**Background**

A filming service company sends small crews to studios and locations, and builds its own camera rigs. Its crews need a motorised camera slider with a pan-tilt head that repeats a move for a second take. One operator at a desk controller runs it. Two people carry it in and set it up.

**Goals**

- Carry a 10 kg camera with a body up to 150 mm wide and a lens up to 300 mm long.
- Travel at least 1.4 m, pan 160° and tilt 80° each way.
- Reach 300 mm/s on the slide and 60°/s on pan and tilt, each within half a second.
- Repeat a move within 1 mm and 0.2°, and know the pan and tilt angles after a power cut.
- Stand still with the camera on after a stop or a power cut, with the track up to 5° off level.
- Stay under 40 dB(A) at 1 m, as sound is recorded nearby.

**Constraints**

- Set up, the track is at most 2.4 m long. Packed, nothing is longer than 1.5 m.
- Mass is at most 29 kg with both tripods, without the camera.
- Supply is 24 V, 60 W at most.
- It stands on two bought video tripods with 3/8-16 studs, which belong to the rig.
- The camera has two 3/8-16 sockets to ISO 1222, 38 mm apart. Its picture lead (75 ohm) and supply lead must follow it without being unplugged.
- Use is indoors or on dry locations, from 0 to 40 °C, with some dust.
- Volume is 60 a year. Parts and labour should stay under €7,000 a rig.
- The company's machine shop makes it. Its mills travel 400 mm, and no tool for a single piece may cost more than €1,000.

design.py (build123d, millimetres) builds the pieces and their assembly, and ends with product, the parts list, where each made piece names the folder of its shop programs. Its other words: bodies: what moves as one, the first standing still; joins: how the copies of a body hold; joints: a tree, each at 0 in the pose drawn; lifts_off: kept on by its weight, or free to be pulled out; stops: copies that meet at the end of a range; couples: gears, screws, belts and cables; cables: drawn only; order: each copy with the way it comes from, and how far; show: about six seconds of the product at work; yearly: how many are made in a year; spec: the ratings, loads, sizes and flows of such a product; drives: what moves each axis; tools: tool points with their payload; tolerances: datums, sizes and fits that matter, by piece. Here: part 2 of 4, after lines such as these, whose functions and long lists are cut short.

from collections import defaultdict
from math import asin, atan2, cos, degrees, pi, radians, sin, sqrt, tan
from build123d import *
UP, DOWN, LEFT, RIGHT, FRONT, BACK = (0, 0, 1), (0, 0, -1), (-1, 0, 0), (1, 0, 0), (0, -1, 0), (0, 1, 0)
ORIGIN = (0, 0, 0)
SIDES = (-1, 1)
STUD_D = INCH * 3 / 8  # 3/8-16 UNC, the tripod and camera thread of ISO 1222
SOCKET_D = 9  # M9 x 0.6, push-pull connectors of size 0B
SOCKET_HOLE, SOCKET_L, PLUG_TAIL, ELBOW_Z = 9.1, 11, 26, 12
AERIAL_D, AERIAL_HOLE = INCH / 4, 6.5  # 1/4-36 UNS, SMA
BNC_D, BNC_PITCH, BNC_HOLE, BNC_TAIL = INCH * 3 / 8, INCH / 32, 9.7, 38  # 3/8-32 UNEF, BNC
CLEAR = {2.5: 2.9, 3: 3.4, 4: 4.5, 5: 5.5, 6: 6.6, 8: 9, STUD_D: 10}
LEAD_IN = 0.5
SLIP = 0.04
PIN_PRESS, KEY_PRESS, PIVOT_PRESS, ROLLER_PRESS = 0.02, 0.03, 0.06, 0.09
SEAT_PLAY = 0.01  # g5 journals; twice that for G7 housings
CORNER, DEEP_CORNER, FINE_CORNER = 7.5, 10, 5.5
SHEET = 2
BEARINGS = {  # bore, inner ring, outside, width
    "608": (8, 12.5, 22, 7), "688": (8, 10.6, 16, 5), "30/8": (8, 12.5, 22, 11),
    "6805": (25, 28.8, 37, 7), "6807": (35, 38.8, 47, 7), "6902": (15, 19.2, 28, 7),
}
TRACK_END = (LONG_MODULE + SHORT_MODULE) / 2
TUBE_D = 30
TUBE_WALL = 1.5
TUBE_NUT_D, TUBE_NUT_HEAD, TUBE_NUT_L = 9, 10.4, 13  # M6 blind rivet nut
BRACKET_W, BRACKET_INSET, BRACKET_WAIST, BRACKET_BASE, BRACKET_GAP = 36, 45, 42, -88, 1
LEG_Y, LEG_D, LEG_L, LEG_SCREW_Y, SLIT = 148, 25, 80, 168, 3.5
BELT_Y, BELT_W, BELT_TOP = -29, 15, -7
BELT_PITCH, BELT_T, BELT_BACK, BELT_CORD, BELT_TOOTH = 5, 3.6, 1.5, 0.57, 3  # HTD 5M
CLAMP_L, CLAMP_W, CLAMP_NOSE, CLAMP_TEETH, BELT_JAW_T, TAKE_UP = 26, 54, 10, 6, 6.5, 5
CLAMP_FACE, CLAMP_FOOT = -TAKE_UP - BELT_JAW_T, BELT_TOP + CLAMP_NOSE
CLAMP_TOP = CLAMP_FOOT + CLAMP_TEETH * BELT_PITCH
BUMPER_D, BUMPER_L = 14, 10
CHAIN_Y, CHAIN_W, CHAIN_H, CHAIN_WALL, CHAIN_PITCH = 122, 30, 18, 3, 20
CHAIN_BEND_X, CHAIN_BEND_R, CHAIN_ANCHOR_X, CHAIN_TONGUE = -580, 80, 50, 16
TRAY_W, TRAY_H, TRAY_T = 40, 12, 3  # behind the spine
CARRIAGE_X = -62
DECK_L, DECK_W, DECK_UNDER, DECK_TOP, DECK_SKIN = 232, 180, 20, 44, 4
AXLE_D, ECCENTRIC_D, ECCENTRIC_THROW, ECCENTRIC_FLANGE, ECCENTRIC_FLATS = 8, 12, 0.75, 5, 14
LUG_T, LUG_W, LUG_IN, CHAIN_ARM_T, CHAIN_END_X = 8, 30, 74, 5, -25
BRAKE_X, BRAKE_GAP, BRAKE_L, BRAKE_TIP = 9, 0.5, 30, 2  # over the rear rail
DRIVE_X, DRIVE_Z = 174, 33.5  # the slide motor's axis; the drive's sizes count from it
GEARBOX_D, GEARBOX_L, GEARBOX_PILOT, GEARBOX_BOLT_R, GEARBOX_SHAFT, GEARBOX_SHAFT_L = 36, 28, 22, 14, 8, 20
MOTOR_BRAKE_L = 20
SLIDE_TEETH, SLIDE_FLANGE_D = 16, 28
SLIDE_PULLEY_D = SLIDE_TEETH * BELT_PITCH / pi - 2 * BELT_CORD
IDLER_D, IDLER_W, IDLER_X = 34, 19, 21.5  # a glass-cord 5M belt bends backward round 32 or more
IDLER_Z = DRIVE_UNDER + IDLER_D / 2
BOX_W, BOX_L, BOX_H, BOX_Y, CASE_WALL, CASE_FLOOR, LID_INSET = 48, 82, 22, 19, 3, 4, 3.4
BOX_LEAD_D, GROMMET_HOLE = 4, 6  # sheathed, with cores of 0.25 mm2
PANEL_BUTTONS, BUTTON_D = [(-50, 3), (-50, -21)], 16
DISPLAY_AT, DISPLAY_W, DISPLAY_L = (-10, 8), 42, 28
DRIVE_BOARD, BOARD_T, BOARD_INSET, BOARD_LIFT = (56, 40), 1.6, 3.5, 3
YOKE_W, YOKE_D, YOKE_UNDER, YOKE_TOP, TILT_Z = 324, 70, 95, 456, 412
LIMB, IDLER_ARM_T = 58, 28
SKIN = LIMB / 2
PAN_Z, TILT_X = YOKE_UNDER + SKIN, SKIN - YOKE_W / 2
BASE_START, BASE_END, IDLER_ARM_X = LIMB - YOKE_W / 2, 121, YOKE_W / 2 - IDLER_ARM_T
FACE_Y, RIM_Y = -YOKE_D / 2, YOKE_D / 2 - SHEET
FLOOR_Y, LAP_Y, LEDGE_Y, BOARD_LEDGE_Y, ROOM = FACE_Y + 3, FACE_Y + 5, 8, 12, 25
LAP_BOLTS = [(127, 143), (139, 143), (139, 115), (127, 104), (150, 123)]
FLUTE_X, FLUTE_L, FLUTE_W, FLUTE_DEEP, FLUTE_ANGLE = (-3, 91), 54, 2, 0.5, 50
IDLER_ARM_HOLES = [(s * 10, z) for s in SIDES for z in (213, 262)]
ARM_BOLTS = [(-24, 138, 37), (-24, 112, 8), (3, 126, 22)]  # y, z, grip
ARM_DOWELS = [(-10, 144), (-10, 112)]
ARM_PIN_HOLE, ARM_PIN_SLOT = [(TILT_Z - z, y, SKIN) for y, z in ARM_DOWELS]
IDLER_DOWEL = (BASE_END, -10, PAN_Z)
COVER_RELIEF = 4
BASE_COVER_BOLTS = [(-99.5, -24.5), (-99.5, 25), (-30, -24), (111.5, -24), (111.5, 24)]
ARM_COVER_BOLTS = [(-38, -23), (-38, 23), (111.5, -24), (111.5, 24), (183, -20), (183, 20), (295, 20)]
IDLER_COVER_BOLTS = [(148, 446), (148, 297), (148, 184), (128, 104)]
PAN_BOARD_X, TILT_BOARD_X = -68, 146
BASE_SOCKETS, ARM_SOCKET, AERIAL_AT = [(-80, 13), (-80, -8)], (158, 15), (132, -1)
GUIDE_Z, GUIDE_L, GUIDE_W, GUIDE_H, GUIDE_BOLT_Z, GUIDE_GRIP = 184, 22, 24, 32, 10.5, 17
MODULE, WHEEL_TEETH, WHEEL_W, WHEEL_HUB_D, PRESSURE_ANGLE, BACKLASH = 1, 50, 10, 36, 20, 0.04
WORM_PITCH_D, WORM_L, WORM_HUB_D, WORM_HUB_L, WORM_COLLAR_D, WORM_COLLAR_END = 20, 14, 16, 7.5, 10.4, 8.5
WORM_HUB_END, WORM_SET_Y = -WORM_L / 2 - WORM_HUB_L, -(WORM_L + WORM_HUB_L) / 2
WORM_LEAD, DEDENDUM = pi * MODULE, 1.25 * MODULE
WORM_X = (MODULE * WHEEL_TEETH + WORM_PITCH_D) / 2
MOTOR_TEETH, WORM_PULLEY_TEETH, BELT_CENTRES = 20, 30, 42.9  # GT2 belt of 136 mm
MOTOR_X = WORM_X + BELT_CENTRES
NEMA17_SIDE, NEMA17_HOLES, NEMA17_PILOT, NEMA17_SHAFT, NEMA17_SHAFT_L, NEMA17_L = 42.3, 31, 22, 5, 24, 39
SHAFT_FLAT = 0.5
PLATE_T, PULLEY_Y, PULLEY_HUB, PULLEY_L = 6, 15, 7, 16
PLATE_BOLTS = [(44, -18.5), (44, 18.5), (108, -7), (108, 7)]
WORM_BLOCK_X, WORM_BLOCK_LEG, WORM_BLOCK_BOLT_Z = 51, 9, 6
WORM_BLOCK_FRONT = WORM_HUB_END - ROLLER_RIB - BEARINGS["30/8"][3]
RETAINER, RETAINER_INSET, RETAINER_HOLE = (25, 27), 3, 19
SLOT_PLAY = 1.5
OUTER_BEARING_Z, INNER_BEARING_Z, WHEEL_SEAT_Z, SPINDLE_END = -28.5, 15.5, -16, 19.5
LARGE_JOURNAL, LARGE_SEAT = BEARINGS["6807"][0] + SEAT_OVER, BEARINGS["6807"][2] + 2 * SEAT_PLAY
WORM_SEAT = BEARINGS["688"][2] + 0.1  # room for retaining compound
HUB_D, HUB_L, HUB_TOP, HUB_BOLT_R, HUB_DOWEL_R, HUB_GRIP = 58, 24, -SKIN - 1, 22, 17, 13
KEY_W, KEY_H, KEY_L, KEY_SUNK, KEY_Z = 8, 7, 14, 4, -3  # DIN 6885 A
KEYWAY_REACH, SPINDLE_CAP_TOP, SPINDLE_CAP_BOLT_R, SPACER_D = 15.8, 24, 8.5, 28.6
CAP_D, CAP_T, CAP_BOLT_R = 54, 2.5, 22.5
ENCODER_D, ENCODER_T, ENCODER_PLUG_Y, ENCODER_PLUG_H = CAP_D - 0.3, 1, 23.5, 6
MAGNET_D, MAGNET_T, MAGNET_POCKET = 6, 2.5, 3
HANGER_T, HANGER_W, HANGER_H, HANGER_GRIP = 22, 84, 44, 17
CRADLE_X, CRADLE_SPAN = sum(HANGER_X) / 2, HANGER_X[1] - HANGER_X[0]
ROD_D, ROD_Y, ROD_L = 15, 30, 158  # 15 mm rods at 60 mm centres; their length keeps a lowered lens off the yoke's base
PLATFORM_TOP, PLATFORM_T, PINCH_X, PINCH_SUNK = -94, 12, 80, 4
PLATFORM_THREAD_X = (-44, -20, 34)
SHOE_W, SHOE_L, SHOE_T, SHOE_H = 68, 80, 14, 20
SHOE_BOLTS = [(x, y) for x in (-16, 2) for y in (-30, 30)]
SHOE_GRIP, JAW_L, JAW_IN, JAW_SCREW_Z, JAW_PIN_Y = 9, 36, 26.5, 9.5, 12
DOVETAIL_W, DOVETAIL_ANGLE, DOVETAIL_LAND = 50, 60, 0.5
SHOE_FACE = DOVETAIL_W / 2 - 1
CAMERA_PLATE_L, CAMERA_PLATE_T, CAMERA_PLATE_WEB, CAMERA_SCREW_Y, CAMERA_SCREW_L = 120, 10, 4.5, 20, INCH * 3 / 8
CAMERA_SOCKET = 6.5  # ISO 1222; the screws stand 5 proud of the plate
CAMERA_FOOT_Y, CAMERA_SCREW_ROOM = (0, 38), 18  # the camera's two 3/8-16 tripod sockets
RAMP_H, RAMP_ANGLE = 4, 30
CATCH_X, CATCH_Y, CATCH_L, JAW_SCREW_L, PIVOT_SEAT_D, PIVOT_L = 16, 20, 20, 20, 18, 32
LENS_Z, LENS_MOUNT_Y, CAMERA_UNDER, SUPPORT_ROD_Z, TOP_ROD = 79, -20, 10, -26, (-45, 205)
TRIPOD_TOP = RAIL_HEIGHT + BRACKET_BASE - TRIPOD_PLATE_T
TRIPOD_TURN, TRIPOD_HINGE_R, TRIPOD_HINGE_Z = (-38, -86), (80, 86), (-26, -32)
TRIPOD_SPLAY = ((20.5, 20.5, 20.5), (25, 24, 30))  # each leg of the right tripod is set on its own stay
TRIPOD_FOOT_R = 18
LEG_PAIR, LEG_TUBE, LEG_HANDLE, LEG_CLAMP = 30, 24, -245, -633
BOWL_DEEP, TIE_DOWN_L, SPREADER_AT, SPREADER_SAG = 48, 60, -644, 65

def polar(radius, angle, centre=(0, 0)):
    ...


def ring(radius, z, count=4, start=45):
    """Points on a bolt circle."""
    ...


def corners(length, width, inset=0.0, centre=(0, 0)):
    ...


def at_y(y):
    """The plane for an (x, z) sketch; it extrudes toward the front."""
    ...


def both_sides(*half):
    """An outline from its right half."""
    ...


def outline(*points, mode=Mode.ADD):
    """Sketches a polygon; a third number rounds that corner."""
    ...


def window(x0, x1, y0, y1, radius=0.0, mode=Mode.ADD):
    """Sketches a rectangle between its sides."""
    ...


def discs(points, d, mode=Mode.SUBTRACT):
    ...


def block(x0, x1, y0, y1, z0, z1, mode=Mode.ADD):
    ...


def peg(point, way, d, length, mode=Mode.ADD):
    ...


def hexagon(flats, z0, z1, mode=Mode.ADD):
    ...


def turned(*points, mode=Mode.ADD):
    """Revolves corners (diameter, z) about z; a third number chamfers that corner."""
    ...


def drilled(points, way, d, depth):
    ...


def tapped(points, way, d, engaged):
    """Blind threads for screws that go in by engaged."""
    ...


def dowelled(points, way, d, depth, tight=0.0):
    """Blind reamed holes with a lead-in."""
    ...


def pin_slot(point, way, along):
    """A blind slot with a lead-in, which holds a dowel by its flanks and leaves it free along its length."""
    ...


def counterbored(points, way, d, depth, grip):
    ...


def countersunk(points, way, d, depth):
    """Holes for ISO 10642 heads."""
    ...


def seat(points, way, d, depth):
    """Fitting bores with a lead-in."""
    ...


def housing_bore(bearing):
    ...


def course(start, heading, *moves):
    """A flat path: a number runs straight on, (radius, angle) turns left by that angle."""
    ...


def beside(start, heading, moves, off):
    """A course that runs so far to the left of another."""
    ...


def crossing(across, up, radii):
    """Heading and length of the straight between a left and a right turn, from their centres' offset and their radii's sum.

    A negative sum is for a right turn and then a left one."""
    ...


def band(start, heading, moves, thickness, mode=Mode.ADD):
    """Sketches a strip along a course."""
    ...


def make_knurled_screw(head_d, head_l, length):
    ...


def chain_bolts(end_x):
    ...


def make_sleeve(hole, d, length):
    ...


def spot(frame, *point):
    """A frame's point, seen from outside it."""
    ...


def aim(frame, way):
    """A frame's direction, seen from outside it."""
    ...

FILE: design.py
def make_wheel_spacer():
    """Its length sets the preload of the two main bearings."""
    hole, length = BEARINGS["6805"][0] + 0.1, INNER_BEARING_Z - WHEEL_W / 2
    with BuildPart() as spacer:
        turned((hole, 0), (SPACER_D, 0), (SPACER_D, length), (hole, length, LEAD_IN))
    return spacer.part


def make_spindle_cap():
    """Clamps bearing, spacer and wheel, and carries the encoder's magnet."""
    ring_top, spigot = INNER_BEARING_Z + BEARINGS["6805"][3], BEARINGS["6805"][0] - 0.02
    with BuildPart() as cap:
        turned((0, SPINDLE_CAP_TOP), (SPACER_D, SPINDLE_CAP_TOP, 0.3), (SPACER_D, ring_top), (spigot, ring_top),
               (spigot, SPINDLE_END + 0.5, LEAD_IN), (0, SPINDLE_END + 0.5))
        drilled([(0, 0, SPINDLE_CAP_TOP)], DOWN, MAGNET_D + 0.05, MAGNET_POCKET)
        countersunk(ring(SPINDLE_CAP_BOLT_R, SPINDLE_CAP_TOP), DOWN, 3, SPINDLE_CAP_TOP - SPINDLE_END)
    return cap.part


def make_bearing_cap():
    with BuildPart() as cap:
        with BuildSketch():
            Circle(CAP_D / 2 - 0.2)
        extrude(amount=CAP_T)
        countersunk(ring(CAP_BOLT_R, CAP_T, 3, 60), DOWN, 3, CAP_T)
    return cap.part


def make_drive_plate():
    """Carries motor and worm; its own slots set the mesh, the motor's slots the belt."""
    back = LEDGE_Y + PLATE_T
    upper = [(WORM_X - 9.3, 9, 4), (32, 11, CORNER), (38, 23.5, 4), (52, 23.5, 4), (58, 20.5, CORNER), (97, 20.5, 3),
             (102, 12, CORNER), (113, 12, 4)]
    slots = [(PLATE_BOLTS, CLEAR[4]), (corners(NEMA17_HOLES, NEMA17_HOLES, 0, (MOTOR_X, 0)), 3.5), ([(MOTOR_X, 0)], NEMA17_PILOT + 0.2)]
    with BuildPart() as plate:
        with BuildSketch(at_y(back)):
            outline(*upper, *[(x, -z, r) for x, z, r in reversed(upper)])
            for points, width in slots:  # NEMA 17
                with Locations(*points):
                    SlotOverall(width + SLOT_PLAY, width, mode=Mode.SUBTRACT)
        extrude(amount=PLATE_T)
        seat([(WORM_X, back, 0)], FRONT, WORM_SEAT, BEARINGS["688"][3])
        drilled([(WORM_X, LEDGE_Y, 0)], BACK, 13, PLATE_T)
        drilled([(WORM_BLOCK_X, back, s * WORM_BLOCK_BOLT_Z) for s in SIDES], FRONT, CLEAR[3], PLATE_T)
        seat([(WORM_BLOCK_X, LEDGE_Y, 0)], BACK, 3, PLATE_T)
    return plate.part


def make_worm_block():
    """Reaches round the worm and holds the double-row bearing that takes its thrust both ways."""
    length, width = RETAINER
    with BuildPart() as holder:
        with BuildSketch(at_y(LEDGE_Y)):
            window(WORM_X - length / 2, WORM_BLOCK_X + WORM_BLOCK_LEG / 2, -width / 2, width / 2, RETAINER_INSET)
        extrude(amount=LEDGE_Y - WORM_BLOCK_FRONT)
        block(0, WORM_BLOCK_X - WORM_BLOCK_LEG / 2, WORM_HUB_END - 0.5, LEDGE_Y, -SKIN, SKIN, Mode.SUBTRACT)
        seat([(WORM_X, WORM_BLOCK_FRONT, 0)], BACK, housing_bore("30/8"), BEARINGS["30/8"][3])
        drilled([(WORM_X, WORM_BLOCK_FRONT, 0)], BACK, RETAINER_HOLE, -WORM_BLOCK_FRONT)
        tapped([(x, WORM_BLOCK_FRONT, z) for x, z in corners(*RETAINER, RETAINER_INSET, (WORM_X, 0))], BACK, 3, 6)
        tapped([(WORM_BLOCK_X, LEDGE_Y, s * WORM_BLOCK_BOLT_Z) for s in SIDES], FRONT, 3, 6)
        dowelled([(WORM_BLOCK_X, LEDGE_Y, 0)], FRONT, 3, 5, PIN_PRESS)
    return holder.part


def make_bearing_retainer():
    """Shuts the thrust bearing's outer ring into the worm block."""
    with BuildPart() as retainer:
        with BuildSketch():
            RectangleRounded(*RETAINER, RETAINER_INSET)
            Circle(RETAINER_HOLE / 2, mode=Mode.SUBTRACT)
            discs(corners(*RETAINER, RETAINER_INSET), CLEAR[3])
        extrude(amount=SHEET)
    return retainer.part


# ---------------------------------------------------------------- yoke

def drive_rooms(output, board_x):
    """Hollows a limb from the back for gearing, motor and board, and bores it for a spindle that leaves on the output side."""
    with BuildSketch(at_y(RIM_Y)) as deep:
        window(-31, 70, -14, 14, DEEP_CORNER)
        window(53, 104, -ROOM, ROOM, DEEP_CORNER)
        window(board_x - 20.5, board_x + 20.5, -ROOM, ROOM, DEEP_CORNER)
    extrude(deep.sketch, RIM_Y - FLOOR_Y, mode=Mode.SUBTRACT)
    with BuildSketch(at_y(RIM_Y)) as plate_ledge:
        window(28, 108, -ROOM, ROOM, DEEP_CORNER)
        window(90, 118, -17, 17, DEEP_CORNER)
    extrude(plate_ledge.sketch, RIM_Y - LEDGE_Y, mode=Mode.SUBTRACT)
    with BuildSketch(at_y(RIM_Y)) as board_ledge:
        window(90, max(118, board_x), -17, 17, DEEP_CORNER)
        window(board_x - 30.5, board_x + 30.5, -ROOM, ROOM, DEEP_CORNER + 2)
    extrude(board_ledge.sketch, RIM_Y - BOARD_LEDGE_Y, mode=Mode.SUBTRACT)
    with BuildSketch(at_y(RIM_Y)) as notch:  # room for the encoder's plug
        window(-7.5, 7.5, 0, output * (CAP_T - SKIN), 3.5)
    extrude(notch.sketch, RIM_Y - ENCODER_PLUG_Y + 3.5, mode=Mode.SUBTRACT)
    with BuildSketch(at_y(RIM_Y)) as channel:  # way for the leads to encoder and motor
        window(min(board_x, 0), 50, -output * 16.5, -output * 23.5)
    extrude(channel.sketch, 8, mode=Mode.SUBTRACT)
    inward, outward, recess = (0, 0, -output), (0, 0, output), CAP_T + ENCODER_T
    width = BEARINGS["6807"][3]
    seat([(0, 0, output * SKIN)], inward, LARGE_SEAT, SKIN + OUTER_BEARING_Z + width)
    drilled([(0, 0, output * SKIN)], inward, 43, SKIN + OUTER_BEARING_Z + width + 1.5)
    drilled([(0, 0, output * SKIN)], inward, WHEEL_HUB_D + 0.6, SKIN)  # centres the wheel until the spindle is in
    drilled([(0, 0, -output * SKIN)], outward, CAP_D, recess)
    seat([(0, 0, output * (recess - SKIN))], outward, housing_bore("6805"), SKIN - recess - INNER_BEARING_Z)
    drilled([(0, 0, -output * SKIN)], outward, 33, SKIN)
    tapped([(-output * x, y, -output * z) for x, y, z in ring(CAP_BOLT_R, SKIN - recess, 3, 60)], outward, 3, 6.5)


def cover_threads(points):
    """Threads that start well under the rim, so that a cover's screws stretch over two diameters and keep their preload."""
    drilled([(x, RIM_Y, z) for x, z in points], FRONT, CLEAR[3], COVER_RELIEF)
    tapped([(x, RIM_Y - COVER_RELIEF, z) for x, z in points], FRONT, 3, 6)


def make_yoke_base():
    """Turns about the pan spindle; its origin is the pan wheel's middle."""
    with BuildPart() as base:
        with BuildSketch(at_y(RIM_Y)):
            outline((BASE_START, -SKIN), (YOKE_W / 2 - SKIN, -SKIN), (YOKE_W / 2, 0), (YOKE_W / 2, SKIN), (BASE_START, SKIN))
        extrude(amount=RIM_Y - FACE_Y)
        block(BASE_END, YOKE_W, LAP_Y, RIM_Y, -SKIN, SKIN, Mode.SUBTRACT)
        drive_rooms(-1, PAN_BOARD_X)
        with BuildSketch(at_y(RIM_Y)):  # way for the tilt lead
            window(BASE_START, PAN_BOARD_X, 5, 15)
        extrude(amount=8, mode=Mode.SUBTRACT)
        with BuildSketch(at_y(FACE_Y + FLUTE_DEEP)):
            with Locations(*[(x, 0) for x in FLUTE_X]):
                SlotOverall(FLUTE_L, FLUTE_W, rotation=FLUTE_ANGLE)
        extrude(amount=FLUTE_DEEP, mode=Mode.SUBTRACT)
        cover_threads(BASE_COVER_BOLTS)
        drilled([(x, FACE_Y, z) for x, z in BASE_SOCKETS], BACK, SOCKET_HOLE, FLOOR_Y - FACE_Y)
        tapped([(x, BOARD_LEDGE_Y, z) for x, z in corners(*DRIVE_BOARD, BOARD_INSET, (PAN_BOARD_X, 0))], FRONT, 3, 5.5)
        tapped([(x, LEDGE_Y, z) for x, z in PLATE_BOLTS], FRONT, 4, 8)
        countersunk([(x, FACE_Y, z - PAN_Z) for x, z in LAP_BOLTS], BACK, 4, LAP_Y - FACE_Y)
        tapped([(BASE_START, y, z - PAN_Z) for y, z, _ in ARM_BOLTS], RIGHT, 5, 8)
        dowelled([(BASE_START, y, z - PAN_Z) for y, z in ARM_DOWELS], RIGHT, 4, 6, PIN_PRESS)
        dowelled([(*IDLER_DOWEL[:2], 0)], LEFT, 4, 6, PIN_PRESS)
    return base.part


def arm_outline():
    """The drive arm from behind: x runs down from the tilt axis, the second coordinate toward the cradle."""
    top, foot = TILT_Z - YOKE_TOP, TILT_Z - YOKE_UNDER
    return (top, -SKIN), (foot - LIMB, -SKIN), (foot - 1, SKIN - 1), (foot - 1, SKIN), (top, SKIN)


def make_drive_arm():
    """The thick arm; its origin is the tilt wheel's middle."""
    with BuildPart() as arm:
        with BuildSketch(at_y(RIM_Y)):
            outline(*arm_outline())
        extrude(amount=RIM_Y - FACE_Y)
        drive_rooms(1, TILT_BOARD_X)
        with BuildSketch(at_y(RIM_Y)):  # lightening pocket
            window(190, 260, -ROOM, ROOM, DEEP_CORNER)
        extrude(amount=RIM_Y - FLOOR_Y, mode=Mode.SUBTRACT)
        with BuildSketch(at_y(RIM_Y)):  # way for the tilt lead
            outline((160, -4), (274, -4, CORNER), (286, 8, CORNER), (286, SKIN), (270, SKIN), (270, 12, 2), (160, 12))
        extrude(amount=8, mode=Mode.SUBTRACT)
        cover_threads(ARM_COVER_BOLTS)
        for (x, z), d in ((ARM_SOCKET, SOCKET_HOLE), (AERIAL_AT, AERIAL_HOLE)):
            drilled([(x, FACE_Y, z)], BACK, d, FLOOR_Y - FACE_Y)
        tapped([(x, BOARD_LEDGE_Y, z) for x, z in corners(*DRIVE_BOARD, BOARD_INSET, (TILT_BOARD_X, 0))], FRONT, 3, 5.5)
        tapped([(x, LEDGE_Y, z) for x, z in PLATE_BOLTS], FRONT, 4, 8)
        for y, z, grip in ARM_BOLTS:
            counterbored([(TILT_Z - z, y, -SKIN)], UP, 5, LIMB, grip)
        dowelled([ARM_PIN_HOLE], DOWN, 4, 7)
        pin_slot(ARM_PIN_SLOT, DOWN, RIGHT)
    return arm.part


def idler_arm_outline():
    return ((BASE_END, YOKE_UNDER), (YOKE_W / 2 - SKIN, YOKE_UNDER), (YOKE_W / 2, PAN_Z), (YOKE_W / 2, YOKE_TOP),
            (IDLER_ARM_X, YOKE_TOP), (IDLER_ARM_X, PAN_Z + SKIN), (BASE_END, PAN_Z + SKIN))


def make_idler_arm():
    """The thin arm, in the yoke's coordinates. Its foot lies on the base's front wall and end, and a dowel in a slot sets its height."""
    left, right = IDLER_ARM_X + 3, YOKE_W / 2 - 3
    with BuildPart() as arm:
        with BuildSketch(at_y(RIM_Y)):
            outline(*idler_arm_outline())
        extrude(amount=RIM_Y - FACE_Y)
        block(BASE_END, YOKE_W, FACE_Y, LAP_Y, YOKE_UNDER, PAN_Z + SKIN, Mode.SUBTRACT)
        for z0, z1, floor in ((GUIDE_Z + 17, 290, FLOOR_Y), (304, TILT_Z - 19, FLOOR_Y), (PAN_Z, GUIDE_Z - 17, -15)):
            with BuildSketch(at_y(RIM_Y)):
                window(left, right, z0, z1, DEEP_CORNER)
            extrude(amount=RIM_Y - floor, mode=Mode.SUBTRACT)
        seat([(IDLER_ARM_X, 0, TILT_Z)], RIGHT, housing_bore("6902"), BEARINGS["6902"][3] + 1)
        drilled([(IDLER_ARM_X, 0, TILT_Z)], RIGHT, 24, IDLER_ARM_T)
        tapped([(x, LAP_Y, z) for x, z in LAP_BOLTS], BACK, 4, 7)
        pin_slot(IDLER_DOWEL, RIGHT, BACK)
        cover_threads(IDLER_COVER_BOLTS)
        tapped([(YOKE_W / 2, 0, GUIDE_Z + s * GUIDE_BOLT_Z) for s in SIDES], LEFT, 4, 8)
        drilled([(YOKE_W / 2, y, z) for y, z in IDLER_ARM_HOLES], LEFT, CLEAR[6], YOKE_W / 2 - right)  # for accessories
    return arm.part


def make_base_cover():
    """Closes the back of the base and of the idler arm."""
    with BuildPart() as cover:
        with BuildSketch():
            outline((BASE_START, YOKE_UNDER), *idler_arm_outline()[1:-1], (BASE_START, PAN_Z + SKIN))
            discs([*[(x, PAN_Z + z) for x, z in BASE_COVER_BOLTS], *IDLER_COVER_BOLTS], CLEAR[3])
        extrude(amount=SHEET)
    return cover.part


def make_arm_cover():
    with BuildPart() as cover:
        with BuildSketch():
            outline(*arm_outline())
            discs(ARM_COVER_BOLTS, CLEAR[3])
        extrude(amount=SHEET)
    return cover.part


def make_side_block():
    """The knob on the idler arm, with an eye for leads and a thread for accessories."""
    with BuildPart() as guide:
        with BuildSketch(Plane.XZ):
            outline((0, -GUIDE_H / 2), (GUIDE_L, -GUIDE_H / 2, 1), (GUIDE_L, GUIDE_H / 2, 1), (0, GUIDE_H / 2))
        extrude(amount=GUIDE_W / 2, both=True)
        drilled([(8, GUIDE_W / 2, 0)], FRONT, 12, GUIDE_W)
        counterbored([(GUIDE_L, 0, s * GUIDE_BOLT_Z) for s in SIDES], LEFT, 4, GUIDE_L, GUIDE_GRIP)
        drilled([(GUIDE_L, 0, 0)], LEFT, 5, GUIDE_L / 2)
    return guide.part


# ---------------------------------------------------------------- cradle

def make_hanger():
    """Holds two rods; the left one is screwed to the hub, the right one carries the pivot pin."""
    with BuildPart() as hanger:
        with BuildSketch(Plane.YZ):
            RectangleRounded(HANGER_W, HANGER_H, 3)
        extrude(amount=HANGER_T / 2, both=True)
        seat([(0, s * ROD_Y, -HANGER_H / 2) for s in SIDES], UP, ROD_D + 0.1, HANGER_H)
        seat([(HANGER_T / 2, 0, 0)], LEFT, PIVOT_SEAT_D, HANGER_T)
        counterbored([(x, y, z) for y, z, x in ring(HUB_BOLT_R, HANGER_T / 2)], LEFT, 4, HANGER_T, HANGER_GRIP)
        dowelled([(-HANGER_T / 2, 0, -HUB_DOWEL_R)], RIGHT, 4, 6, PIN_PRESS)
        for side in SIDES:
            countersunk([(0, side * HANGER_W / 2, 0)], (0, -side, 0), 4, HANGER_W / 2 - ROD_Y)
    return hanger.part


def make_pivot_pin():
    """Pressed into the right hanger; its journal floats in the idler arm's bearing, and a washer on its end keeps it from leaving."""
    journal = BEARINGS["6902"][0] - 0.01
    with BuildPart() as pin:
        turned((0, -2), (21, -2, LEAD_IN), (21, 0), (PIVOT_SEAT_D + PIVOT_PRESS, 0), (PIVOT_SEAT_D + PIVOT_PRESS, HANGER_T, LEAD_IN),
               (journal, HANGER_T), (journal, PIVOT_L, LEAD_IN), (0, PIVOT_L))
        tapped([(0, 0, PIVOT_L)], DOWN, 6, 10.5)
    return pin.part


def make_hanger_rod():
    """A washer screwed to its end stops the platform when the pinch screws are slack."""
    top, end = HANGER_H / 2, HANGER_H / 2 - ROD_L
    with BuildPart() as rod:
        turned((0, top), (ROD_D, top, 1), (ROD_D, end, 1), (0, end))
        drilled([(0, ROD_D / 2, 0)], FRONT, 4, ROD_D)
        tapped([(0, 0, end)], UP, 6, 10.5)
    return rod.part


def make_platform():
    """Slides on the four rods to balance the camera in height; four screws pinch it there."""
    with BuildPart() as platform:
        with BuildSketch():
            RectangleRounded(CRADLE_SPAN + HANGER_T, HANGER_W, 8)
            for end, side in corners(2, 2):
                rod = (end * CRADLE_SPAN / 2, side * ROD_Y)
                discs([rod], ROD_D + SLIP)
                band(rod, 90 + 90 * end, [22, (4, -90 * end * side), 12], SLIT, Mode.SUBTRACT)
            for side in SIDES:
                window(side * 30, side * 73, -18, 18, FINE_CORNER, mode=Mode.SUBTRACT)
        extrude(amount=-PLATFORM_T)
        drilled([(x, y, 0) for x, y in SHOE_BOLTS], DOWN, 4, PLATFORM_T)
        drilled([(CATCH_X, CATCH_Y, 0)], DOWN, 15, PLATFORM_T)
        tapped([(x, -HANGER_W / 2, -PLATFORM_T / 2) for x in PLATFORM_THREAD_X], BACK, 4, 5)  # for accessories
        for side in SIDES:
            strip, way = HANGER_W / 2 - ROD_Y, (0, -side, 0)
            counterbored([(s * PINCH_X, side * HANGER_W / 2, -PLATFORM_T / 2) for s in SIDES], way, 4, strip, strip - PINCH_SUNK)
            tapped([(s * PINCH_X, side * (ROD_Y - SLIT / 2), -PLATFORM_T / 2) for s in SIDES], way, 4, 10.5)
    return platform.part


def flank(height):
    """Half the dovetail's width at a height over the camera plate's underside."""
    return DOVETAIL_W / 2 - (height - DOVETAIL_LAND) / tan(radians(DOVETAIL_ANGLE))


def make_camera_shoe():
    with BuildPart() as shoe:
        with BuildSketch(Plane.XZ):
            outline((-SHOE_W / 2, 0), (SHOE_FACE, 0), (SHOE_FACE, SHOE_T), (-flank(0), SHOE_T),
                    (-flank(SHOE_H - SHOE_T), SHOE_H), (-SHOE_W / 2, SHOE_H))
        extrude(amount=SHOE_L / 2, both=True)
        counterbored([(x, y, SHOE_T) for x, y in SHOE_BOLTS], DOWN, 4, SHOE_T, SHOE_GRIP)
        drilled([(CATCH_X, CATCH_Y, SHOE_T)], DOWN, 6, SHOE_T)
        tapped([(SHOE_FACE, 0, JAW_SCREW_Z)], LEFT, 5, 12)
        dowelled([(SHOE_FACE, s * JAW_PIN_Y, JAW_SCREW_Z) for s in SIDES], LEFT, 4, 10, PIN_PRESS)
    return shoe.part


def make_shoe_jaw():
    """Rocks on its heel as the screw draws it onto the dovetail."""
    corner = SHOE_T - (JAW_IN - flank(0)) * tan(radians(DOVETAIL_ANGLE))
    with BuildPart() as jaw:
        with BuildSketch(Plane.XZ):
            outline((SHOE_FACE, 1), (SHOE_W / 2, 1), (SHOE_W / 2, SHOE_H, 2), (flank(SHOE_H - SHOE_T), SHOE_H), (JAW_IN, corner, CORNER),
                    (SHOE_FACE, 2.5))
        extrude(amount=JAW_L / 2, both=True)
        drilled([(SHOE_W / 2, 0, JAW_SCREW_Z)], LEFT, CLEAR[5], SHOE_W / 2 - SHOE_FACE)
        drilled([(SHOE_W / 2, s * JAW_PIN_Y, JAW_SCREW_Z) for s in SIDES], LEFT, CLEAR[4], SHOE_W / 2 - SHOE_FACE)
    return jaw.part


def make_jaw_screw():
    return make_knurled_screw(13, 30, JAW_SCREW_L)


def make_camera_plate():
    """Slides in the shoe to balance the camera fore and aft, either way round: a ramp pushes the catch down, which rises in a groove."""
    end, ramp = CAMERA_PLATE_L / 2, RAMP_H / tan(radians(RAMP_ANGLE))
    with BuildPart() as plate:
        with BuildSketch(Plane.XZ):
            outline(*both_sides((DOVETAIL_W / 2, 0), (DOVETAIL_W / 2, DOVETAIL_LAND), (flank(CAMERA_PLATE_T), CAMERA_PLATE_T)))
        extrude(amount=end, both=True)
        with BuildSketch(Plane.YZ):
            for side in SIDES:
                outline((side * end, 0), (side * end, RAMP_H), (side * (end - ramp), 0))
        extrude(amount=DOVETAIL_W / 2, both=True, mode=Mode.SUBTRACT)
        with BuildSketch():
            SlotCenterToCenter(80, CLEAR[STUD_D], rotation=90)
        extrude(amount=CAMERA_PLATE_T, mode=Mode.SUBTRACT)
        with BuildSketch():
            SlotCenterToCenter(80, CAMERA_SCREW_ROOM, rotation=90)
            with Locations(*[(s * CATCH_X, 0) for s in SIDES]):
                SlotCenterToCenter(70, 7, rotation=90)
        extrude(amount=CAMERA_PLATE_T - CAMERA_PLATE_WEB, mode=Mode.SUBTRACT)
    return plate.part


# ---------------------------------------------------------------- bought parts

CAP_HEAD = {2.5: (4.5, 2), 3: (5.5, 2.5), 4: (7, 3), 5: (8.5, 4), 6: (10, 5), 8: (13, 6), STUD_D: (14.3, 8)}  # diameter, key
LOW_HEAD = {2.5: (4.7, 1.5), 3: (5.7, 2), 4: (7.6, 2.5), 5: (9.5, 3), 6: (10.5, 4)}
SCREW_STANDARDS = {"Cap": "ISO4762", "Button": "ISO7380", "Sunk": "ISO10642", "Set": "ISO4026"}


def make_screw(head, d, length):
    tip = [(d, -length, min(0.12 * d, 0.6)), (0, -length)]
    with BuildPart() as screw:
        if head == "Cap":
            (across, key), top = CAP_HEAD[d], d
            turned((0, top), (across, top, 0.1 * d), (across, 0), (d, 0), *tip)
        elif head == "Button":
            (across, key), top = LOW_HEAD[d], 0.55 * d
            turned((0, top), (0.45 * across, top), (0.91 * across, 0.4 * top), (across, 0.15 * top), (across, 0), (d, 0), *tip)
        elif head == "Sunk":
            key, top = LOW_HEAD[d][1], 0
            turned((0, 0), (2.24 * d, 0), (d, -0.62 * d), *tip)
        else:
            key, top = d / 2, 0
            turned((0, 0), (d, 0), *tip)
        hexagon(key, top - d * (0.55 if head == "Cap" else 0.38), top, Mode.SUBTRACT)
    return screw.part


def make_shoulder_screw(length):
    with BuildPart() as screw:
        turned((0, 5.5), (13, 5.5, LEAD_IN), (13, 0), (AXLE_D - 0.02, 0), (AXLE_D - 0.02, -length), (6, -length),
               (6, -length - 11, 0.6), (0, -length - 11))
        hexagon(4, 2.2, 5.5, Mode.SUBTRACT)
    return screw.part


def make_camera_screw():
    with BuildPart() as screw:
        turned((0, 4.5), (16, 4.5, LEAD_IN), (16, 0), (STUD_D, 0), (STUD_D, -CAMERA_SCREW_L, 0.6), (0, -CAMERA_SCREW_L))
        hexagon(5, 1.5, 4.5, Mode.SUBTRACT)
    return screw.part


def make_flange_nut():
    with BuildPart() as nut:
        hexagon(10, 0, 6)
        turned((0, 0), (14, 0), (14, 1), (9, 2.2), (0, 2.2))
        drilled([ORIGIN], UP, 6, 6)
    return nut.part


def make_nut(d, flats, height):
    with BuildPart() as nut:
        hexagon(flats, 0, height)
        drilled([ORIGIN], UP, d, height)
    return nut.part


def make_tube_nut():
    """A blind rivet nut as set from outside, about the tube's axis: its head lies flush in the wall, its bulge behind it."""
    top, bore_r = TUBE_D / 2, TUBE_D / 2 - TUBE_WALL
    with BuildPart() as nut:
        turned((6, top), (TUBE_NUT_D + 3, top), (TUBE_NUT_D + 3, bore_r - 2.5), (6, bore_r - 2.5))
        Cylinder(bore_r, TUBE_D, rotation=(0, 90, 0), mode=Mode.INTERSECT)
        turned((6, top), (TUBE_NUT_HEAD, top), (TUBE_NUT_D, top - (TUBE_NUT_HEAD - TUBE_NUT_D) / 2), (TUBE_NUT_D, top - TUBE_NUT_L),
               (6, top - TUBE_NUT_L))
        Cylinder(top, TUBE_D, rotation=(0, 90, 0), mode=Mode.INTERSECT)
    return nut.part


def make_pin(d, length):
    with BuildPart() as pin:
        turned((0, 0), (d, 0, d / 10), (d, length, d / 10), (0, length))
    return pin.part


def make_key():
    with BuildPart() as key:
        with BuildSketch(Plane.YZ):
            SlotOverall(KEY_L, KEY_W, rotation=90)
        extrude(amount=KEY_H)
    return key.part


def make_inner_ring(size):
    hole, between, _, width = BEARINGS[size]
    return make_sleeve(hole, between, width)


def make_outer_ring(size):
    _, between, outside, width = BEARINGS[size]
    with BuildPart() as outer:
        turned((between + 0.1, 0.3), (outside - 2.5, 0.3), (outside - 2.5, 0), (outside, 0), (outside, width),
               (outside - 2.5, width), (outside - 2.5, width - 0.3), (between + 0.1, width - 0.3))
    return outer.part


def gap_flank(side, z):
    """Root, middle and tip of the flank that a hob of the worm's shape leaves on the wheel at the height z."""
    pitch_r, rise, slant, points = MODULE * WHEEL_TEETH / 2, WORM_LEAD / (2 * pi), tan(radians(PRESSURE_ANGLE)), []
    for height in (DEDENDUM, 0, -MODULE):
        r = WORM_PITCH_D / 2 + height
        wrap = asin(z / r)
        x, y = WORM_X - r * cos(wrap), side * (WORM_LEAD / 4 + BACKLASH / 2 - height * slant) + rise * wrap
        touch = (pitch_r - x) / (side * slant * cos(wrap) + rise * sin(wrap) / r)
        points.append(Vector(x, touch).rotate(Axis.Z, degrees((y - touch) / pitch_r)))
    return points


def make_worm_wheel():
    """Throated: its teeth wrap the worm and bear along their width."""
    hole, outside = BEARINGS["6805"][0] + 0.02, MODULE * (WHEEL_TEETH + 3)
    with BuildPart() as gap:
        for z in (k * (WHEEL_W + 0.4) / 4 for k in range(-2, 3)):
            left, right = (gap_flank(side, z) for side in SIDES)
            with BuildSketch(Plane.XY.offset(z)):
                with BuildLine():
                    ThreePointArc(*left)
                    ThreePointArc(*right)
                    SagittaArc(left[0], right[0], DEDENDUM - MODULE)
                    Line(left[-1], right[-1])
                make_face()
        loft()
    with BuildPart() as wheel:
        turned((hole, WHEEL_SEAT_Z, LEAD_IN), (WHEEL_HUB_D, WHEEL_SEAT_Z, LEAD_IN), (WHEEL_HUB_D, -WHEEL_W / 2), (outside, -WHEEL_W / 2),
               (outside, WHEEL_W / 2), (hole, WHEEL_W / 2))
        Torus(WORM_X, WORM_PITCH_D / 2 - MODULE, mode=Mode.SUBTRACT)
        with PolarLocations(0, WHEEL_TEETH, 180 / WHEEL_TEETH):
            add(gap.part, mode=Mode.SUBTRACT)
        block(0, KEYWAY_REACH, -KEY_W / 2 - SEAT_PLAY, KEY_W / 2 + SEAT_PLAY, WHEEL_SEAT_Z, WHEEL_W, Mode.SUBTRACT)  # H9
    return wheel.part


def make_worm():
    """Single start, right-handed; with a lead angle under 3 degrees it holds the load without a brake, even well greased."""
    hole, outside, root = BEARINGS["688"][0], WORM_PITCH_D + 2 * MODULE, WORM_PITCH_D / 2 - DEDENDUM
    half_gap = [(r, WORM_LEAD / 4 + (r - WORM_PITCH_D / 2) * tan(radians(PRESSURE_ANGLE))) for r in (root, outside / 2 + 0.3)]
    with BuildPart() as groove:
        with BuildLine():
            Helix(WORM_LEAD, WORM_LEAD, WORM_PITCH_D / 2)
        with BuildSketch(Plane.XZ):
            outline(*half_gap, *[(r, -z) for r, z in reversed(half_gap)])
        sweep(is_frenet=True)
    with BuildPart() as worm:
        turned((hole, WORM_L / 2), (outside, WORM_L / 2), (outside, -WORM_L / 2), (WORM_HUB_D, -WORM_L / 2), (WORM_HUB_D, WORM_HUB_END),
               (hole, WORM_HUB_END))
        for turn in range(-3, 3):
            with Locations(Pos(0, 0, (turn + 0.25) * WORM_LEAD) * Rot(0, 0, 270)):
                add(groove.part, mode=Mode.SUBTRACT)
        drilled([(0, 0, WORM_SET_Y)], RIGHT, 3, WORM_HUB_D)
    return worm.part


def stepper_case(front):
    with BuildSketch(Plane.XY.offset(front)) as square:
        Rectangle(NEMA17_SIDE, NEMA17_SIDE)
        chamfer(square.vertices(), 4)
    extrude(square.sketch, -NEMA17_L)

def make_axis_motor():
    """Its front face is z = 0."""
    with BuildPart() as motor:
        stepper_case(0)
        peg(ORIGIN, UP, NEMA17_PILOT, 2)
        drilled([(x, y, 0) for x, y in corners(NEMA17_HOLES, NEMA17_HOLES)], DOWN, 3, 5)
        drilled([(0, 0, 2)], DOWN, NEMA17_SHAFT + 0.1, NEMA17_L - 1)
    return motor.part


def make_slide_motor():
    """Planetary gearbox, stepper and brake in a row; the gearbox's face is z = 0."""
    with BuildPart() as motor:
        stepper_case(-GEARBOX_L)
        peg(ORIGIN, DOWN, GEARBOX_D, GEARBOX_L + NEMA17_L + MOTOR_BRAKE_L)
        peg(ORIGIN, UP, GEARBOX_PILOT, 2)
        drilled(ring(GEARBOX_BOLT_R, 0), DOWN, 3, 6)
        drilled([(0, 0, 2)], DOWN, GEARBOX_SHAFT + 0.1, GEARBOX_L - 1)
    return motor.part


def make_rotor(d, inside, outside):
    with BuildPart() as rotor:
        turned((0, -inside), (d, -inside), (d, outside, 0.3), (0, outside))
        block(d / 2 - SHAFT_FLAT, d, -d, d, 2.5, outside, Mode.SUBTRACT)
    return rotor.part


def toothed_rim(teeth, d, flange_d, z0, z1, hole, groove):
    """A pulley's teeth between two flanges."""
    turned((hole, z0), (flange_d, z0), (flange_d, z0 + 1), (d, z0 + 1), (d, z1 - 1), (flange_d, z1 - 1), (flange_d, z1), (hole, z1))
    with BuildSketch(Plane.XY.offset(z0 + 1)) as grooves:
        with PolarLocations(d / 2, teeth):
            SlotOverall(1.4 * groove, groove)
    extrude(grooves.sketch, z1 - z0 - 2, mode=Mode.SUBTRACT)


def make_pulley(teeth, d, flange_d, hub_d, hole):
    """A GT2 pulley with an M3 set screw in its hub."""
    with BuildPart() as pulley:
        toothed_rim(teeth, d, flange_d, PULLEY_HUB, PULLEY_L, hole, 1.1)
        turned((hole, 0), (hub_d, 0), (hub_d, PULLEY_HUB), (hole, PULLEY_HUB))
        drilled([(0, 0, PULLEY_HUB / 2)], RIGHT, 3, hub_d)
    return pulley.part


def make_slide_pulley():
    """It has no hub; its M4 set screw lies under the teeth."""
    with BuildPart() as pulley:
        toothed_rim(SLIDE_TEETH, SLIDE_PULLEY_D, SLIDE_FLANGE_D, -IDLER_W / 2, IDLER_W / 2, GEARBOX_SHAFT, BELT_TOOTH + 0.1)
        drilled([ORIGIN], RIGHT, 4, SLIDE_PULLEY_D)
    return pulley.part


MOTOR_PULLEY_D, WORM_PULLEY_D = (2 * teeth / pi - 0.5 for teeth in (MOTOR_TEETH, WORM_PULLEY_TEETH))


def make_axis_belt():
    lean = degrees(asin((WORM_PULLEY_D - MOTOR_PULLEY_D) / 2 / BELT_CENTRES))
    wheels = [((0, 0), WORM_PULLEY_D / 2), ((BELT_CENTRES, 0), MOTOR_PULLEY_D / 2)]
    with BuildPart() as belt:
        with BuildSketch():
            for more, mode in ((0.7, Mode.ADD), (0, Mode.SUBTRACT)):
                upper, lower = ([polar(r + more, s * (90 - lean), c) for c, r in wheels] for s in (1, -1))
                with BuildLine():
                    Line(*upper)
                    Line(*lower)
                    for k, (centre, r) in enumerate(wheels):
                        ThreePointArc(upper[k], polar(r + more, 180 - 180 * k, centre), lower[k])
                make_face(mode=mode)
        extrude(amount=6)
    return belt.part


def belt_stretch(start, heading, moves, tooth_at):
    """Sketches the slide belt's back along a course, with its teeth on the right; one of them stands tooth_at along the cords."""
    band(start, heading, moves, BELT_BACK)
    cords = beside(start, heading, moves, BELT_CORD - BELT_BACK / 2)
    first = (tooth_at - BELT_TOOTH / 2) % BELT_PITCH + BELT_TOOTH / 2
    marks = [(first + k * BELT_PITCH) / cords.length for k in range(int((cords.length - first - BELT_TOOTH / 2) / BELT_PITCH) + 1)]
    depth = BELT_CORD + BELT_T - BELT_BACK - BELT_TOOTH / 2
    discs([cords @ t + (cords % t).cross(Vector(UP)) * depth for t in marks], BELT_TOOTH, Mode.ADD)


def make_slide_belt():
    """The belt from each clamp to its idler, teeth down, with its spare length curling over the right end plate."""
    nose, upright, middle = CLAMP_NOSE + BELT_BACK / 2, TRACK_END + CLAMP_FACE + BELT_BACK / 2, CARRIAGE_X + DRIVE_X
    left, right = (upright - nose - IDLER_X - side * middle for side in SIDES)
    stub, round_nose = 47, pi / 2 * (CLAMP_NOSE + BELT_BACK - BELT_CORD)
    with BuildPart() as belt:
        with BuildSketch(Plane.XZ):
            belt_stretch((-upright, CLAMP_FOOT + stub), -90, [stub, (nose, 90), left], stub - BELT_PITCH / 2)
            belt_stretch((middle + IDLER_X, BELT_TOP - BELT_BACK / 2), 0,
                         [right, (nose, 90), CLAMP_TOP - CLAMP_FOOT, (14, -55), 10, (55, -145)], right + round_nose + BELT_PITCH / 2)
        extrude(amount=BELT_W / 2, both=True)
    return belt.part


def make_belt_loop():
    """The stretch of the same belt that travels with the carriage: under one idler, over ten of the pulley's teeth, under the other."""
    idler_r, pulley_r = (IDLER_D + BELT_BACK) / 2, (SLIDE_PULLEY_D + BELT_BACK) / 2
    wrap, span = crossing(IDLER_X, -IDLER_Z, idler_r + pulley_r)
    with BuildPart() as loop:
        with BuildSketch(Plane.XZ):
            belt_stretch((-IDLER_X, IDLER_Z - idler_r), 0, [(idler_r, wrap), span, (pulley_r, -2 * wrap), span, (idler_r, wrap)],
                         radians(wrap) * (idler_r + pulley_r) + span)
        extrude(amount=BELT_W / 2, both=True)
    return loop.part


CHAIN_LOW, CHAIN_HIGH = BRACKET_BASE + TRAY_T + CHAIN_H / 2, DECK_TOP + CHAIN_ARM_T + CHAIN_H / 2
CHAIN_SAG, CHAIN_SPAN = crossing(CARRIAGE_X + CHAIN_END_X - CHAIN_PITCH - CHAIN_BEND_X, CHAIN_HIGH - CHAIN_LOW, -2 * CHAIN_BEND_R)
CHAIN_LIES, CHAIN_LEADS = 2 * CHAIN_PITCH, 11 * CHAIN_PITCH  # the straight links before and after the bend
CHAIN_TURN = [(CHAIN_BEND_R, -90), (CHAIN_BEND_R, CHAIN_SAG - 90)]


def make_links(start, heading, *moves):
    """A stretch of the drag chain; the origin is where its bend leaves the tray."""
    path = course(start, heading, *moves)
    count = round(path.length / CHAIN_PITCH)
    hinges = [Plane(path @ (k / count), x_dir=path % (k / count)).location for k in range(1, count)]
    with BuildPart() as chain:
        with BuildSketch(Plane.XZ):
            band(start, heading, moves, CHAIN_H)
            with Locations(*[h * Pos(0, -CHAIN_H / 2) for h in hinges]):
                Rectangle(3, 10, mode=Mode.SUBTRACT)
        extrude(amount=CHAIN_W / 2, both=True)
        with BuildSketch(Plane.XZ):
            band(start, heading, moves, CHAIN_H - 2 * CHAIN_WALL)
            with Locations(*hinges):
                Rectangle(CHAIN_PITCH * 0.3, CHAIN_H + 4)
        extrude(amount=CHAIN_W / 2 - CHAIN_WALL, both=True, mode=Mode.SUBTRACT)
    return chain.part


def make_lower_chain():
    start = CHAIN_ANCHOR_X - CHAIN_PITCH - CHAIN_BEND_X
    return make_links((start, 0), 180, start - CHAIN_LIES)


def make_chain_bend():
    return make_links((CHAIN_LIES, 0), 180, CHAIN_LIES, *CHAIN_TURN, CHAIN_LEADS)


def make_upper_chain():
    start = course((0, 0), 180, *CHAIN_TURN, CHAIN_LEADS) @ 1
    return make_links((start.X, start.Y), CHAIN_SAG, CHAIN_SPAN - CHAIN_LEADS, (CHAIN_BEND_R, -CHAIN_SAG))


def make_chain_end():
    """The last link, with the tongue that is screwed down."""
    with BuildPart() as link:
        with BuildSketch(Plane.YZ):
            Rectangle(CHAIN_W, CHAIN_H)
            Rectangle(CHAIN_W - 2 * CHAIN_WALL, CHAIN_H - 2 * CHAIN_WALL, mode=Mode.SUBTRACT)
        extrude(amount=-CHAIN_PITCH)
        block(0, CHAIN_TONGUE, -CHAIN_W / 2, CHAIN_W / 2, -CHAIN_H / 2, CHAIN_WALL - CHAIN_H / 2)
        drilled([(x, y, -CHAIN_H / 2) for x, y in chain_bolts(0)], UP, CLEAR[3], CHAIN_WALL)
    return link.part


def make_bumper():
    with BuildPart() as bumper:
        turned((0, BUMPER_L), (BUMPER_D, BUMPER_L, 2), (BUMPER_D, 0), (4, 0), (4, -6), (0, -6))
    return bumper.part


def make_swivel_foot():
    with BuildPart() as foot:
        turned((0, 18), (8, 18), (8, -3), (11, -4), (11, -8), (16, -8), (36, -13), (50, -19), (54, -23), (54, -26), (0, -26))
    return foot.part


def star(d, z0, z1):
    """A fluted knob."""
    with BuildSketch(Plane.XY.offset(z0)) as lobes:
        Circle(d / 2)
        with PolarLocations(0.58 * d, 6):
            Circle(0.17 * d, mode=Mode.SUBTRACT)
    extrude(lobes.sketch, z1 - z0)


def make_star_nut():
    with BuildPart() as nut:
        peg(ORIGIN, UP, 12, 9)
        star(24, 9, 16)
        drilled([ORIGIN], UP, 4, 12)
    return nut.part


def make_brake_screw():
    with BuildPart() as screw:
        turned((0, 10), (14, 10), (14, 0), (8, 0), (8, -BRAKE_L, 0.6), (6, -BRAKE_L), (6, -BRAKE_L - BRAKE_TIP), (0, -BRAKE_L - BRAKE_TIP))
        star(32, 10, 20)
    return screw.part


def make_wing_screw():
    with BuildPart() as screw:
        turned((0, 9), (11, 9, 1), (11, 0), (5, 0), (5, -30, 0.6), (0, -30))
        with BuildSketch(Plane.XZ):
            outline((-6, 4), (10, 4), (19, 6, 2), (19, 14, 3), (-8, 14, 3))
        extrude(amount=2.5, both=True)
    return screw.part


def make_socket():
    with BuildPart() as socket:
        turned((7, 1.5), (11, 1.5, LEAD_IN), (11, 0), (SOCKET_D, 0), (SOCKET_D, -SOCKET_L), (0, -SOCKET_L), (0, -7), (7, -7))
    return socket.part


def make_plug():
    with BuildPart() as plug:
        turned((0, -7), (7, -7), (7, 1.5), (9.5, 1.5), (9.5, 16), (7.5, 17), (5, PLUG_TAIL), (0, PLUG_TAIL))
    return plug.part


def make_elbow_plug():
    with BuildPart() as plug:
        turned((0, -7), (7, -7), (7, 1.5), (11, 1.5), (11, ELBOW_Z + 6, 1), (0, ELBOW_Z + 6))
        peg((0, 0, ELBOW_Z), RIGHT, 9, 16)
        peg((0, 0, ELBOW_Z), RIGHT, 6, PLUG_TAIL)
    return plug.part


def make_free_plug():
    with BuildPart() as plug:
        turned((0, 0), (7, 0), (11, -6), (11, -22), (14, -22), (14, -36), (9, -36), (9, -28), (0, -28))
    return plug.part


def make_video_socket():
    with BuildPart() as socket:
        turned((8.3, 13), (9.6, 13), (9.6, 1.5), (12.7, 1.5), (12.7, 0), (BNC_D, 0), (BNC_D, -SOCKET_L), (0, -SOCKET_L), (0, 5), (8.3, 5))
    return socket.part


def make_video_plug():
    with BuildPart() as plug:
        turned((0, 13), (9.6, 13), (9.6, 4), (14, 4), (14, 17), (11, 17), (11, BNC_TAIL - 6), (7, BNC_TAIL), (0, BNC_TAIL))
    return plug.part


def make_aerial_socket():
    with BuildPart() as socket:
        hexagon(11, 0, 2)
        turned((4, 9), (AERIAL_D, 9), (AERIAL_D, -6), (0, -6), (0, 6), (4, 6))
    return socket.part


def make_slab(length, width, height):
    with BuildPart() as slab:
        Box(length, width, height, align=(Align.CENTER, Align.CENTER, Align.MIN))
    return slab.part


def make_grommet():
    with BuildPart() as grommet:
        turned((BOX_LEAD_D, 1), (8.5, 1), (8.5, 0), (GROMMET_HOLE, 0), (GROMMET_HOLE, -CASE_WALL), (8.5, -CASE_WALL),
               (8.5, -CASE_WALL - 1), (BOX_LEAD_D, -CASE_WALL - 1))
    return grommet.part


def make_button():
    """A latching push button, with its barrel behind the face."""
    with BuildPart() as button:
        turned((0, 2), (12, 2), (12, 1), (14, 1), (14, 1.6), (20, 1.6, 1), (20, 0), (BUTTON_D, 0), (BUTTON_D, -13), (0, -13))
    return button.part


def make_display():
    with BuildPart() as display:
        block(-DISPLAY_W / 2, DISPLAY_W / 2, -DISPLAY_L / 2, DISPLAY_L / 2, 0, SHEET + 2)
        block(-DISPLAY_W / 2 - 3, DISPLAY_W / 2 + 3, -DISPLAY_L / 2 - 3, DISPLAY_L / 2 + 3, -2.5, 0)
    return display.part


# ---------------------------------------------------------------- tripods, bought

def leg_place(kind, k):
    """A leg's hinge: x outward, z up along the leg."""
    return Rot(0, 0, 120 * k) * Pos(TRIPOD_HINGE_R[kind], 0, TRIPOD_HINGE_Z[kind]) * Rot(0, -TRIPOD_SPLAY[kind][k], 0)


def leg_length(kind, k):
    return (TRIPOD_TOP + TRIPOD_HINGE_Z[kind] - TRIPOD_FOOT_R) / cos(radians(TRIPOD_SPLAY[kind][k]))


def make_tripod_crown(kind):
    reach, level = TRIPOD_HINGE_R[kind], TRIPOD_HINGE_Z[kind]
    with BuildPart() as crown:
        turned((10, 0), (100, 0, 1), (100, -6), (110, -6, 2), (110, level - 4, 3), (84, level - 10), (56, -BOWL_DEEP), (10, -BOWL_DEEP))
        for k in range(3):
            turn = Rot(0, 0, 120 * k)
            with BuildSketch(Plane(turn * Plane.XZ.location)):
                window(36, reach + 11, level - 11, level + 11, 10.9)
            extrude(amount=9, both=True)
            peg(spot(turn, reach, -30, level), aim(turn, BACK), 8, 62)
            peg(spot(turn, reach, 27, level), aim(turn, BACK), 16, 12)
            with BuildSketch(Plane(turn * at_y(46).location)):  # the wing that locks the leg
                with Locations((reach - 2, level + 4)):
                    SlotOverall(42, 15, rotation=140)
            extrude(amount=8)
    return crown.part


def make_tie_down():
    with BuildPart() as screw:
        peg(ORIGIN, UP, STUD_D, TIE_DOWN_L)
        turned((0, 0), (50, 0), (50, -5), (26, -12), (26, -22), (0, -22))
        star(58, -42, -22)
    return screw.part


def leg_ends(length):
    """A leg's forked head, its sliding lower tube and its rubber foot."""
    peg((0, -27, 0), BACK, 30, 54)
    block(-20, 20, -9, 9, -18, 20, Mode.SUBTRACT)
    with BuildSketch(Plane.XY.offset(LEG_CLAMP)) as clamp:
        RectangleRounded(44, 68, 8)
    extrude(clamp.sketch, 20, both=True)
    peg((20, 0, LEG_CLAMP + 8), RIGHT, 14, 14)
    block(32, 40, -6, 6, LEG_CLAMP - 2, LEG_CLAMP + 42)
    peg((0, 0, LEG_CLAMP), DOWN, 22, length + LEG_CLAMP)
    with Locations((0, 0, -length)):
        Sphere(TRIPOD_FOOT_R)


def make_twin_leg(length):
    with BuildPart() as leg:
        with BuildSketch():
            with Locations(*[(0, s * LEG_PAIR / 2) for s in SIDES]):
                RectangleRounded(26, LEG_TUBE - 1, 5)
        extrude(amount=LEG_CLAMP)
        with BuildSketch():
            with Locations(*[(0, s * LEG_PAIR / 2) for s in SIDES]):
                RectangleRounded(29, LEG_TUBE, 4)
        extrude(amount=-70)
        leg_ends(length)
    return leg.part


def make_slotted_leg(length):
    with BuildPart() as leg:
        with BuildSketch(Plane.XY.offset(14)):
            with Locations(*[(0, s * LEG_PAIR / 2) for s in SIDES]):
                RectangleRounded(32, LEG_TUBE - 1, 2)
            Rectangle(16, LEG_PAIR)
        extrude(amount=LEG_CLAMP - 14)
        with BuildSketch(Plane.XY.offset(-36)):
            RectangleRounded(46, 58, 3)
        extrude(amount=-60)
        block(-52, -20, -8, 8, -84, -60)
        leg_ends(length)
    return leg.part


def make_leg_eye(d):
    with BuildPart() as eye:
        turned((d / 2, 0), (d, 0), (d, 2, 0.8), (d / 2, 2))
    return eye.part


def make_leg_handle(deep):
    """Two bands round a leg, and the bow between them."""
    with BuildPart() as handle:
        for z in (0, -100):
            with BuildSketch(Plane.XY.offset(z)):
                RectangleRounded(deep + 8, LEG_PAIR + LEG_TUBE + 9, 4)
            extrude(amount=16, both=True)
            peg((-deep / 2 - 4, 0, z), LEFT, 9, 3)
        with BuildSketch(Plane.XZ):
            band((deep / 2 + 1, 6), 0, [22, (22, -90), 68, (22, -90), 22], 13)
        extrude(amount=9, both=True)
    return handle.part


def make_spreader():
    tip = spot(leg_place(0, 0), -20, 0, SPREADER_AT)
    lean = 7 * tan(radians(TRIPOD_SPLAY[0][0]))
    with BuildPart() as spreader:
        peg((0, 0, tip.Z - SPREADER_SAG - 12), UP, 60, 26)
        for k in range(3):
            with BuildSketch(Plane(Rot(0, 0, 120 * k) * Plane.XZ.location)):
                outline((0, tip.Z - SPREADER_SAG - 7), (tip.X + lean, tip.Z - 7), (tip.X - lean, tip.Z + 7), (0, tip.Z - SPREADER_SAG + 7))
            extrude(amount=13, both=True)
    return spreader.part


def make_stay_spider():
    """Three drilled stays from the legs' lugs down to a hub."""
    hub_z = -260
    with BuildPart() as spider:
        turned((0, hub_z + 8), (52, hub_z + 8, 2), (52, hub_z - 8, 2), (8, hub_z - 8), (8, hub_z - 28), (0, hub_z - 28))
        for k in range(3):
            inner, outer = (spot(Rot(0, 0, -120 * k) * leg_place(1, k), x, 0, -82) for x in (-51, -30))
            with BuildSketch(Plane(Rot(0, 0, 120 * k) * Plane.XZ.location)):
                outline((16, hub_z), (33, hub_z - 4), (outer.X, outer.Z), (inner.X, inner.Z))
                top, foot = (inner + outer) / 2, Vector(24.5, 0, hub_z)
                discs([(p.X, p.Z) for p in (top + (foot - top) * (n / 7) for n in range(1, 6))], 8)
            extrude(amount=4, both=True)
    return spider.part


def make_tripod(kind):
    """The left one (0) has twin tubes and a spreader, the right one (1) slotted legs and stays."""
    with BuildPart() as tripod:
        add(make_tripod_crown(kind))
        for k in range(3):
            add(leg_place(kind, k) * (make_slotted_leg if kind else make_twin_leg)(leg_length(kind, k)))
        add(leg_place(kind, 1 + kind) * Pos(0, 0, LEG_HANDLE) * make_leg_handle(32 if kind else 26))
        add(make_stay_spider() if kind else make_spreader())
    return tripod.part


# ---------------------------------------------------------------- the camera that it carries

def make_camera():
    """A shoulder camcorder with its top handle, in the cradle's heights."""
    rows = [(LENS_MOUNT_Y, 52, CAMERA_UNDER, 140), (0, 61, CAMERA_UNDER, 145), (60, 62, CAMERA_UNDER, 142), (110, 62, 42, 138),
            (185, 60, 46, 136)]
    with BuildPart() as camera:
        for y, half, low, high in rows:
            with BuildSketch(at_y(y)):
                outline(*both_sides((half - 24, high, 8), (half, high - 28, 12), (half, low + 28, 12), (half - 16, low, 6)))
        loft(ruled=True)
        with BuildSketch(Plane.YZ):  # handle
            outline((-15, 135), (-40, 160, 10), (-40, 190), (-70, 192, 5), (-70, 224, 8), (100, 216, 15), (110, 135), (88, 135),
                    (82, 192, 10), (-5, 194, 12), (15, 135))
        extrude(amount=16, both=True)
        with BuildSketch(at_y(185)):  # battery plate
            window(-10, 58, 110, 176, 5)
            window(0, 50, 146, 168, 3, Mode.SUBTRACT)
        extrude(amount=18)
        with BuildSketch(at_y(-35)):  # microphone holder
            outline((-14, 222), (-36, 222), (-36, 208), (-46, 204), (-42, 184), (-58, 168), (-50, 158), (-24, 174), (-24, 190), (-14, 192))
            discs([(-64, 172)], 36, Mode.ADD)
            discs([(-64, 172)], 24)
        extrude(amount=28)
        peg((46, LENS_MOUNT_Y + 6, LENS_Z - 2), FRONT, 18, 14)  # filter dial
        with BuildSketch(Plane.YZ.offset(58)):  # keys and card doors
            with Locations((40, LENS_Z)):
                with GridLocations(20, 18, 3, 4):
                    RectangleRounded(11, 9, 2)
            window(95, 170, 76, 106, 4)
        extrude(amount=6)
        peg((16, *TOP_ROD), LEFT, ROD_D, 30, Mode.SUBTRACT)
        drilled([(0, y, CAMERA_UNDER) for y in CAMERA_FOOT_Y], UP, STUD_D, CAMERA_SOCKET)
    return camera.part


def make_lens():
    with BuildPart() as lens:
        turned((0, 0), (66, 0), (66, 40), (78, 44), (78, 110), (88, 114), (88, 255), (114, 255), (114, 300, 2), (106, 300),
               (80, 280), (50, 287), (0, 290))
    return lens.part


def make_lens_ring(d, length):
    with BuildPart() as band_:
        turned((88, 0), (d, 0, 1), (d, length, 1), (88, length))
    return band_.part
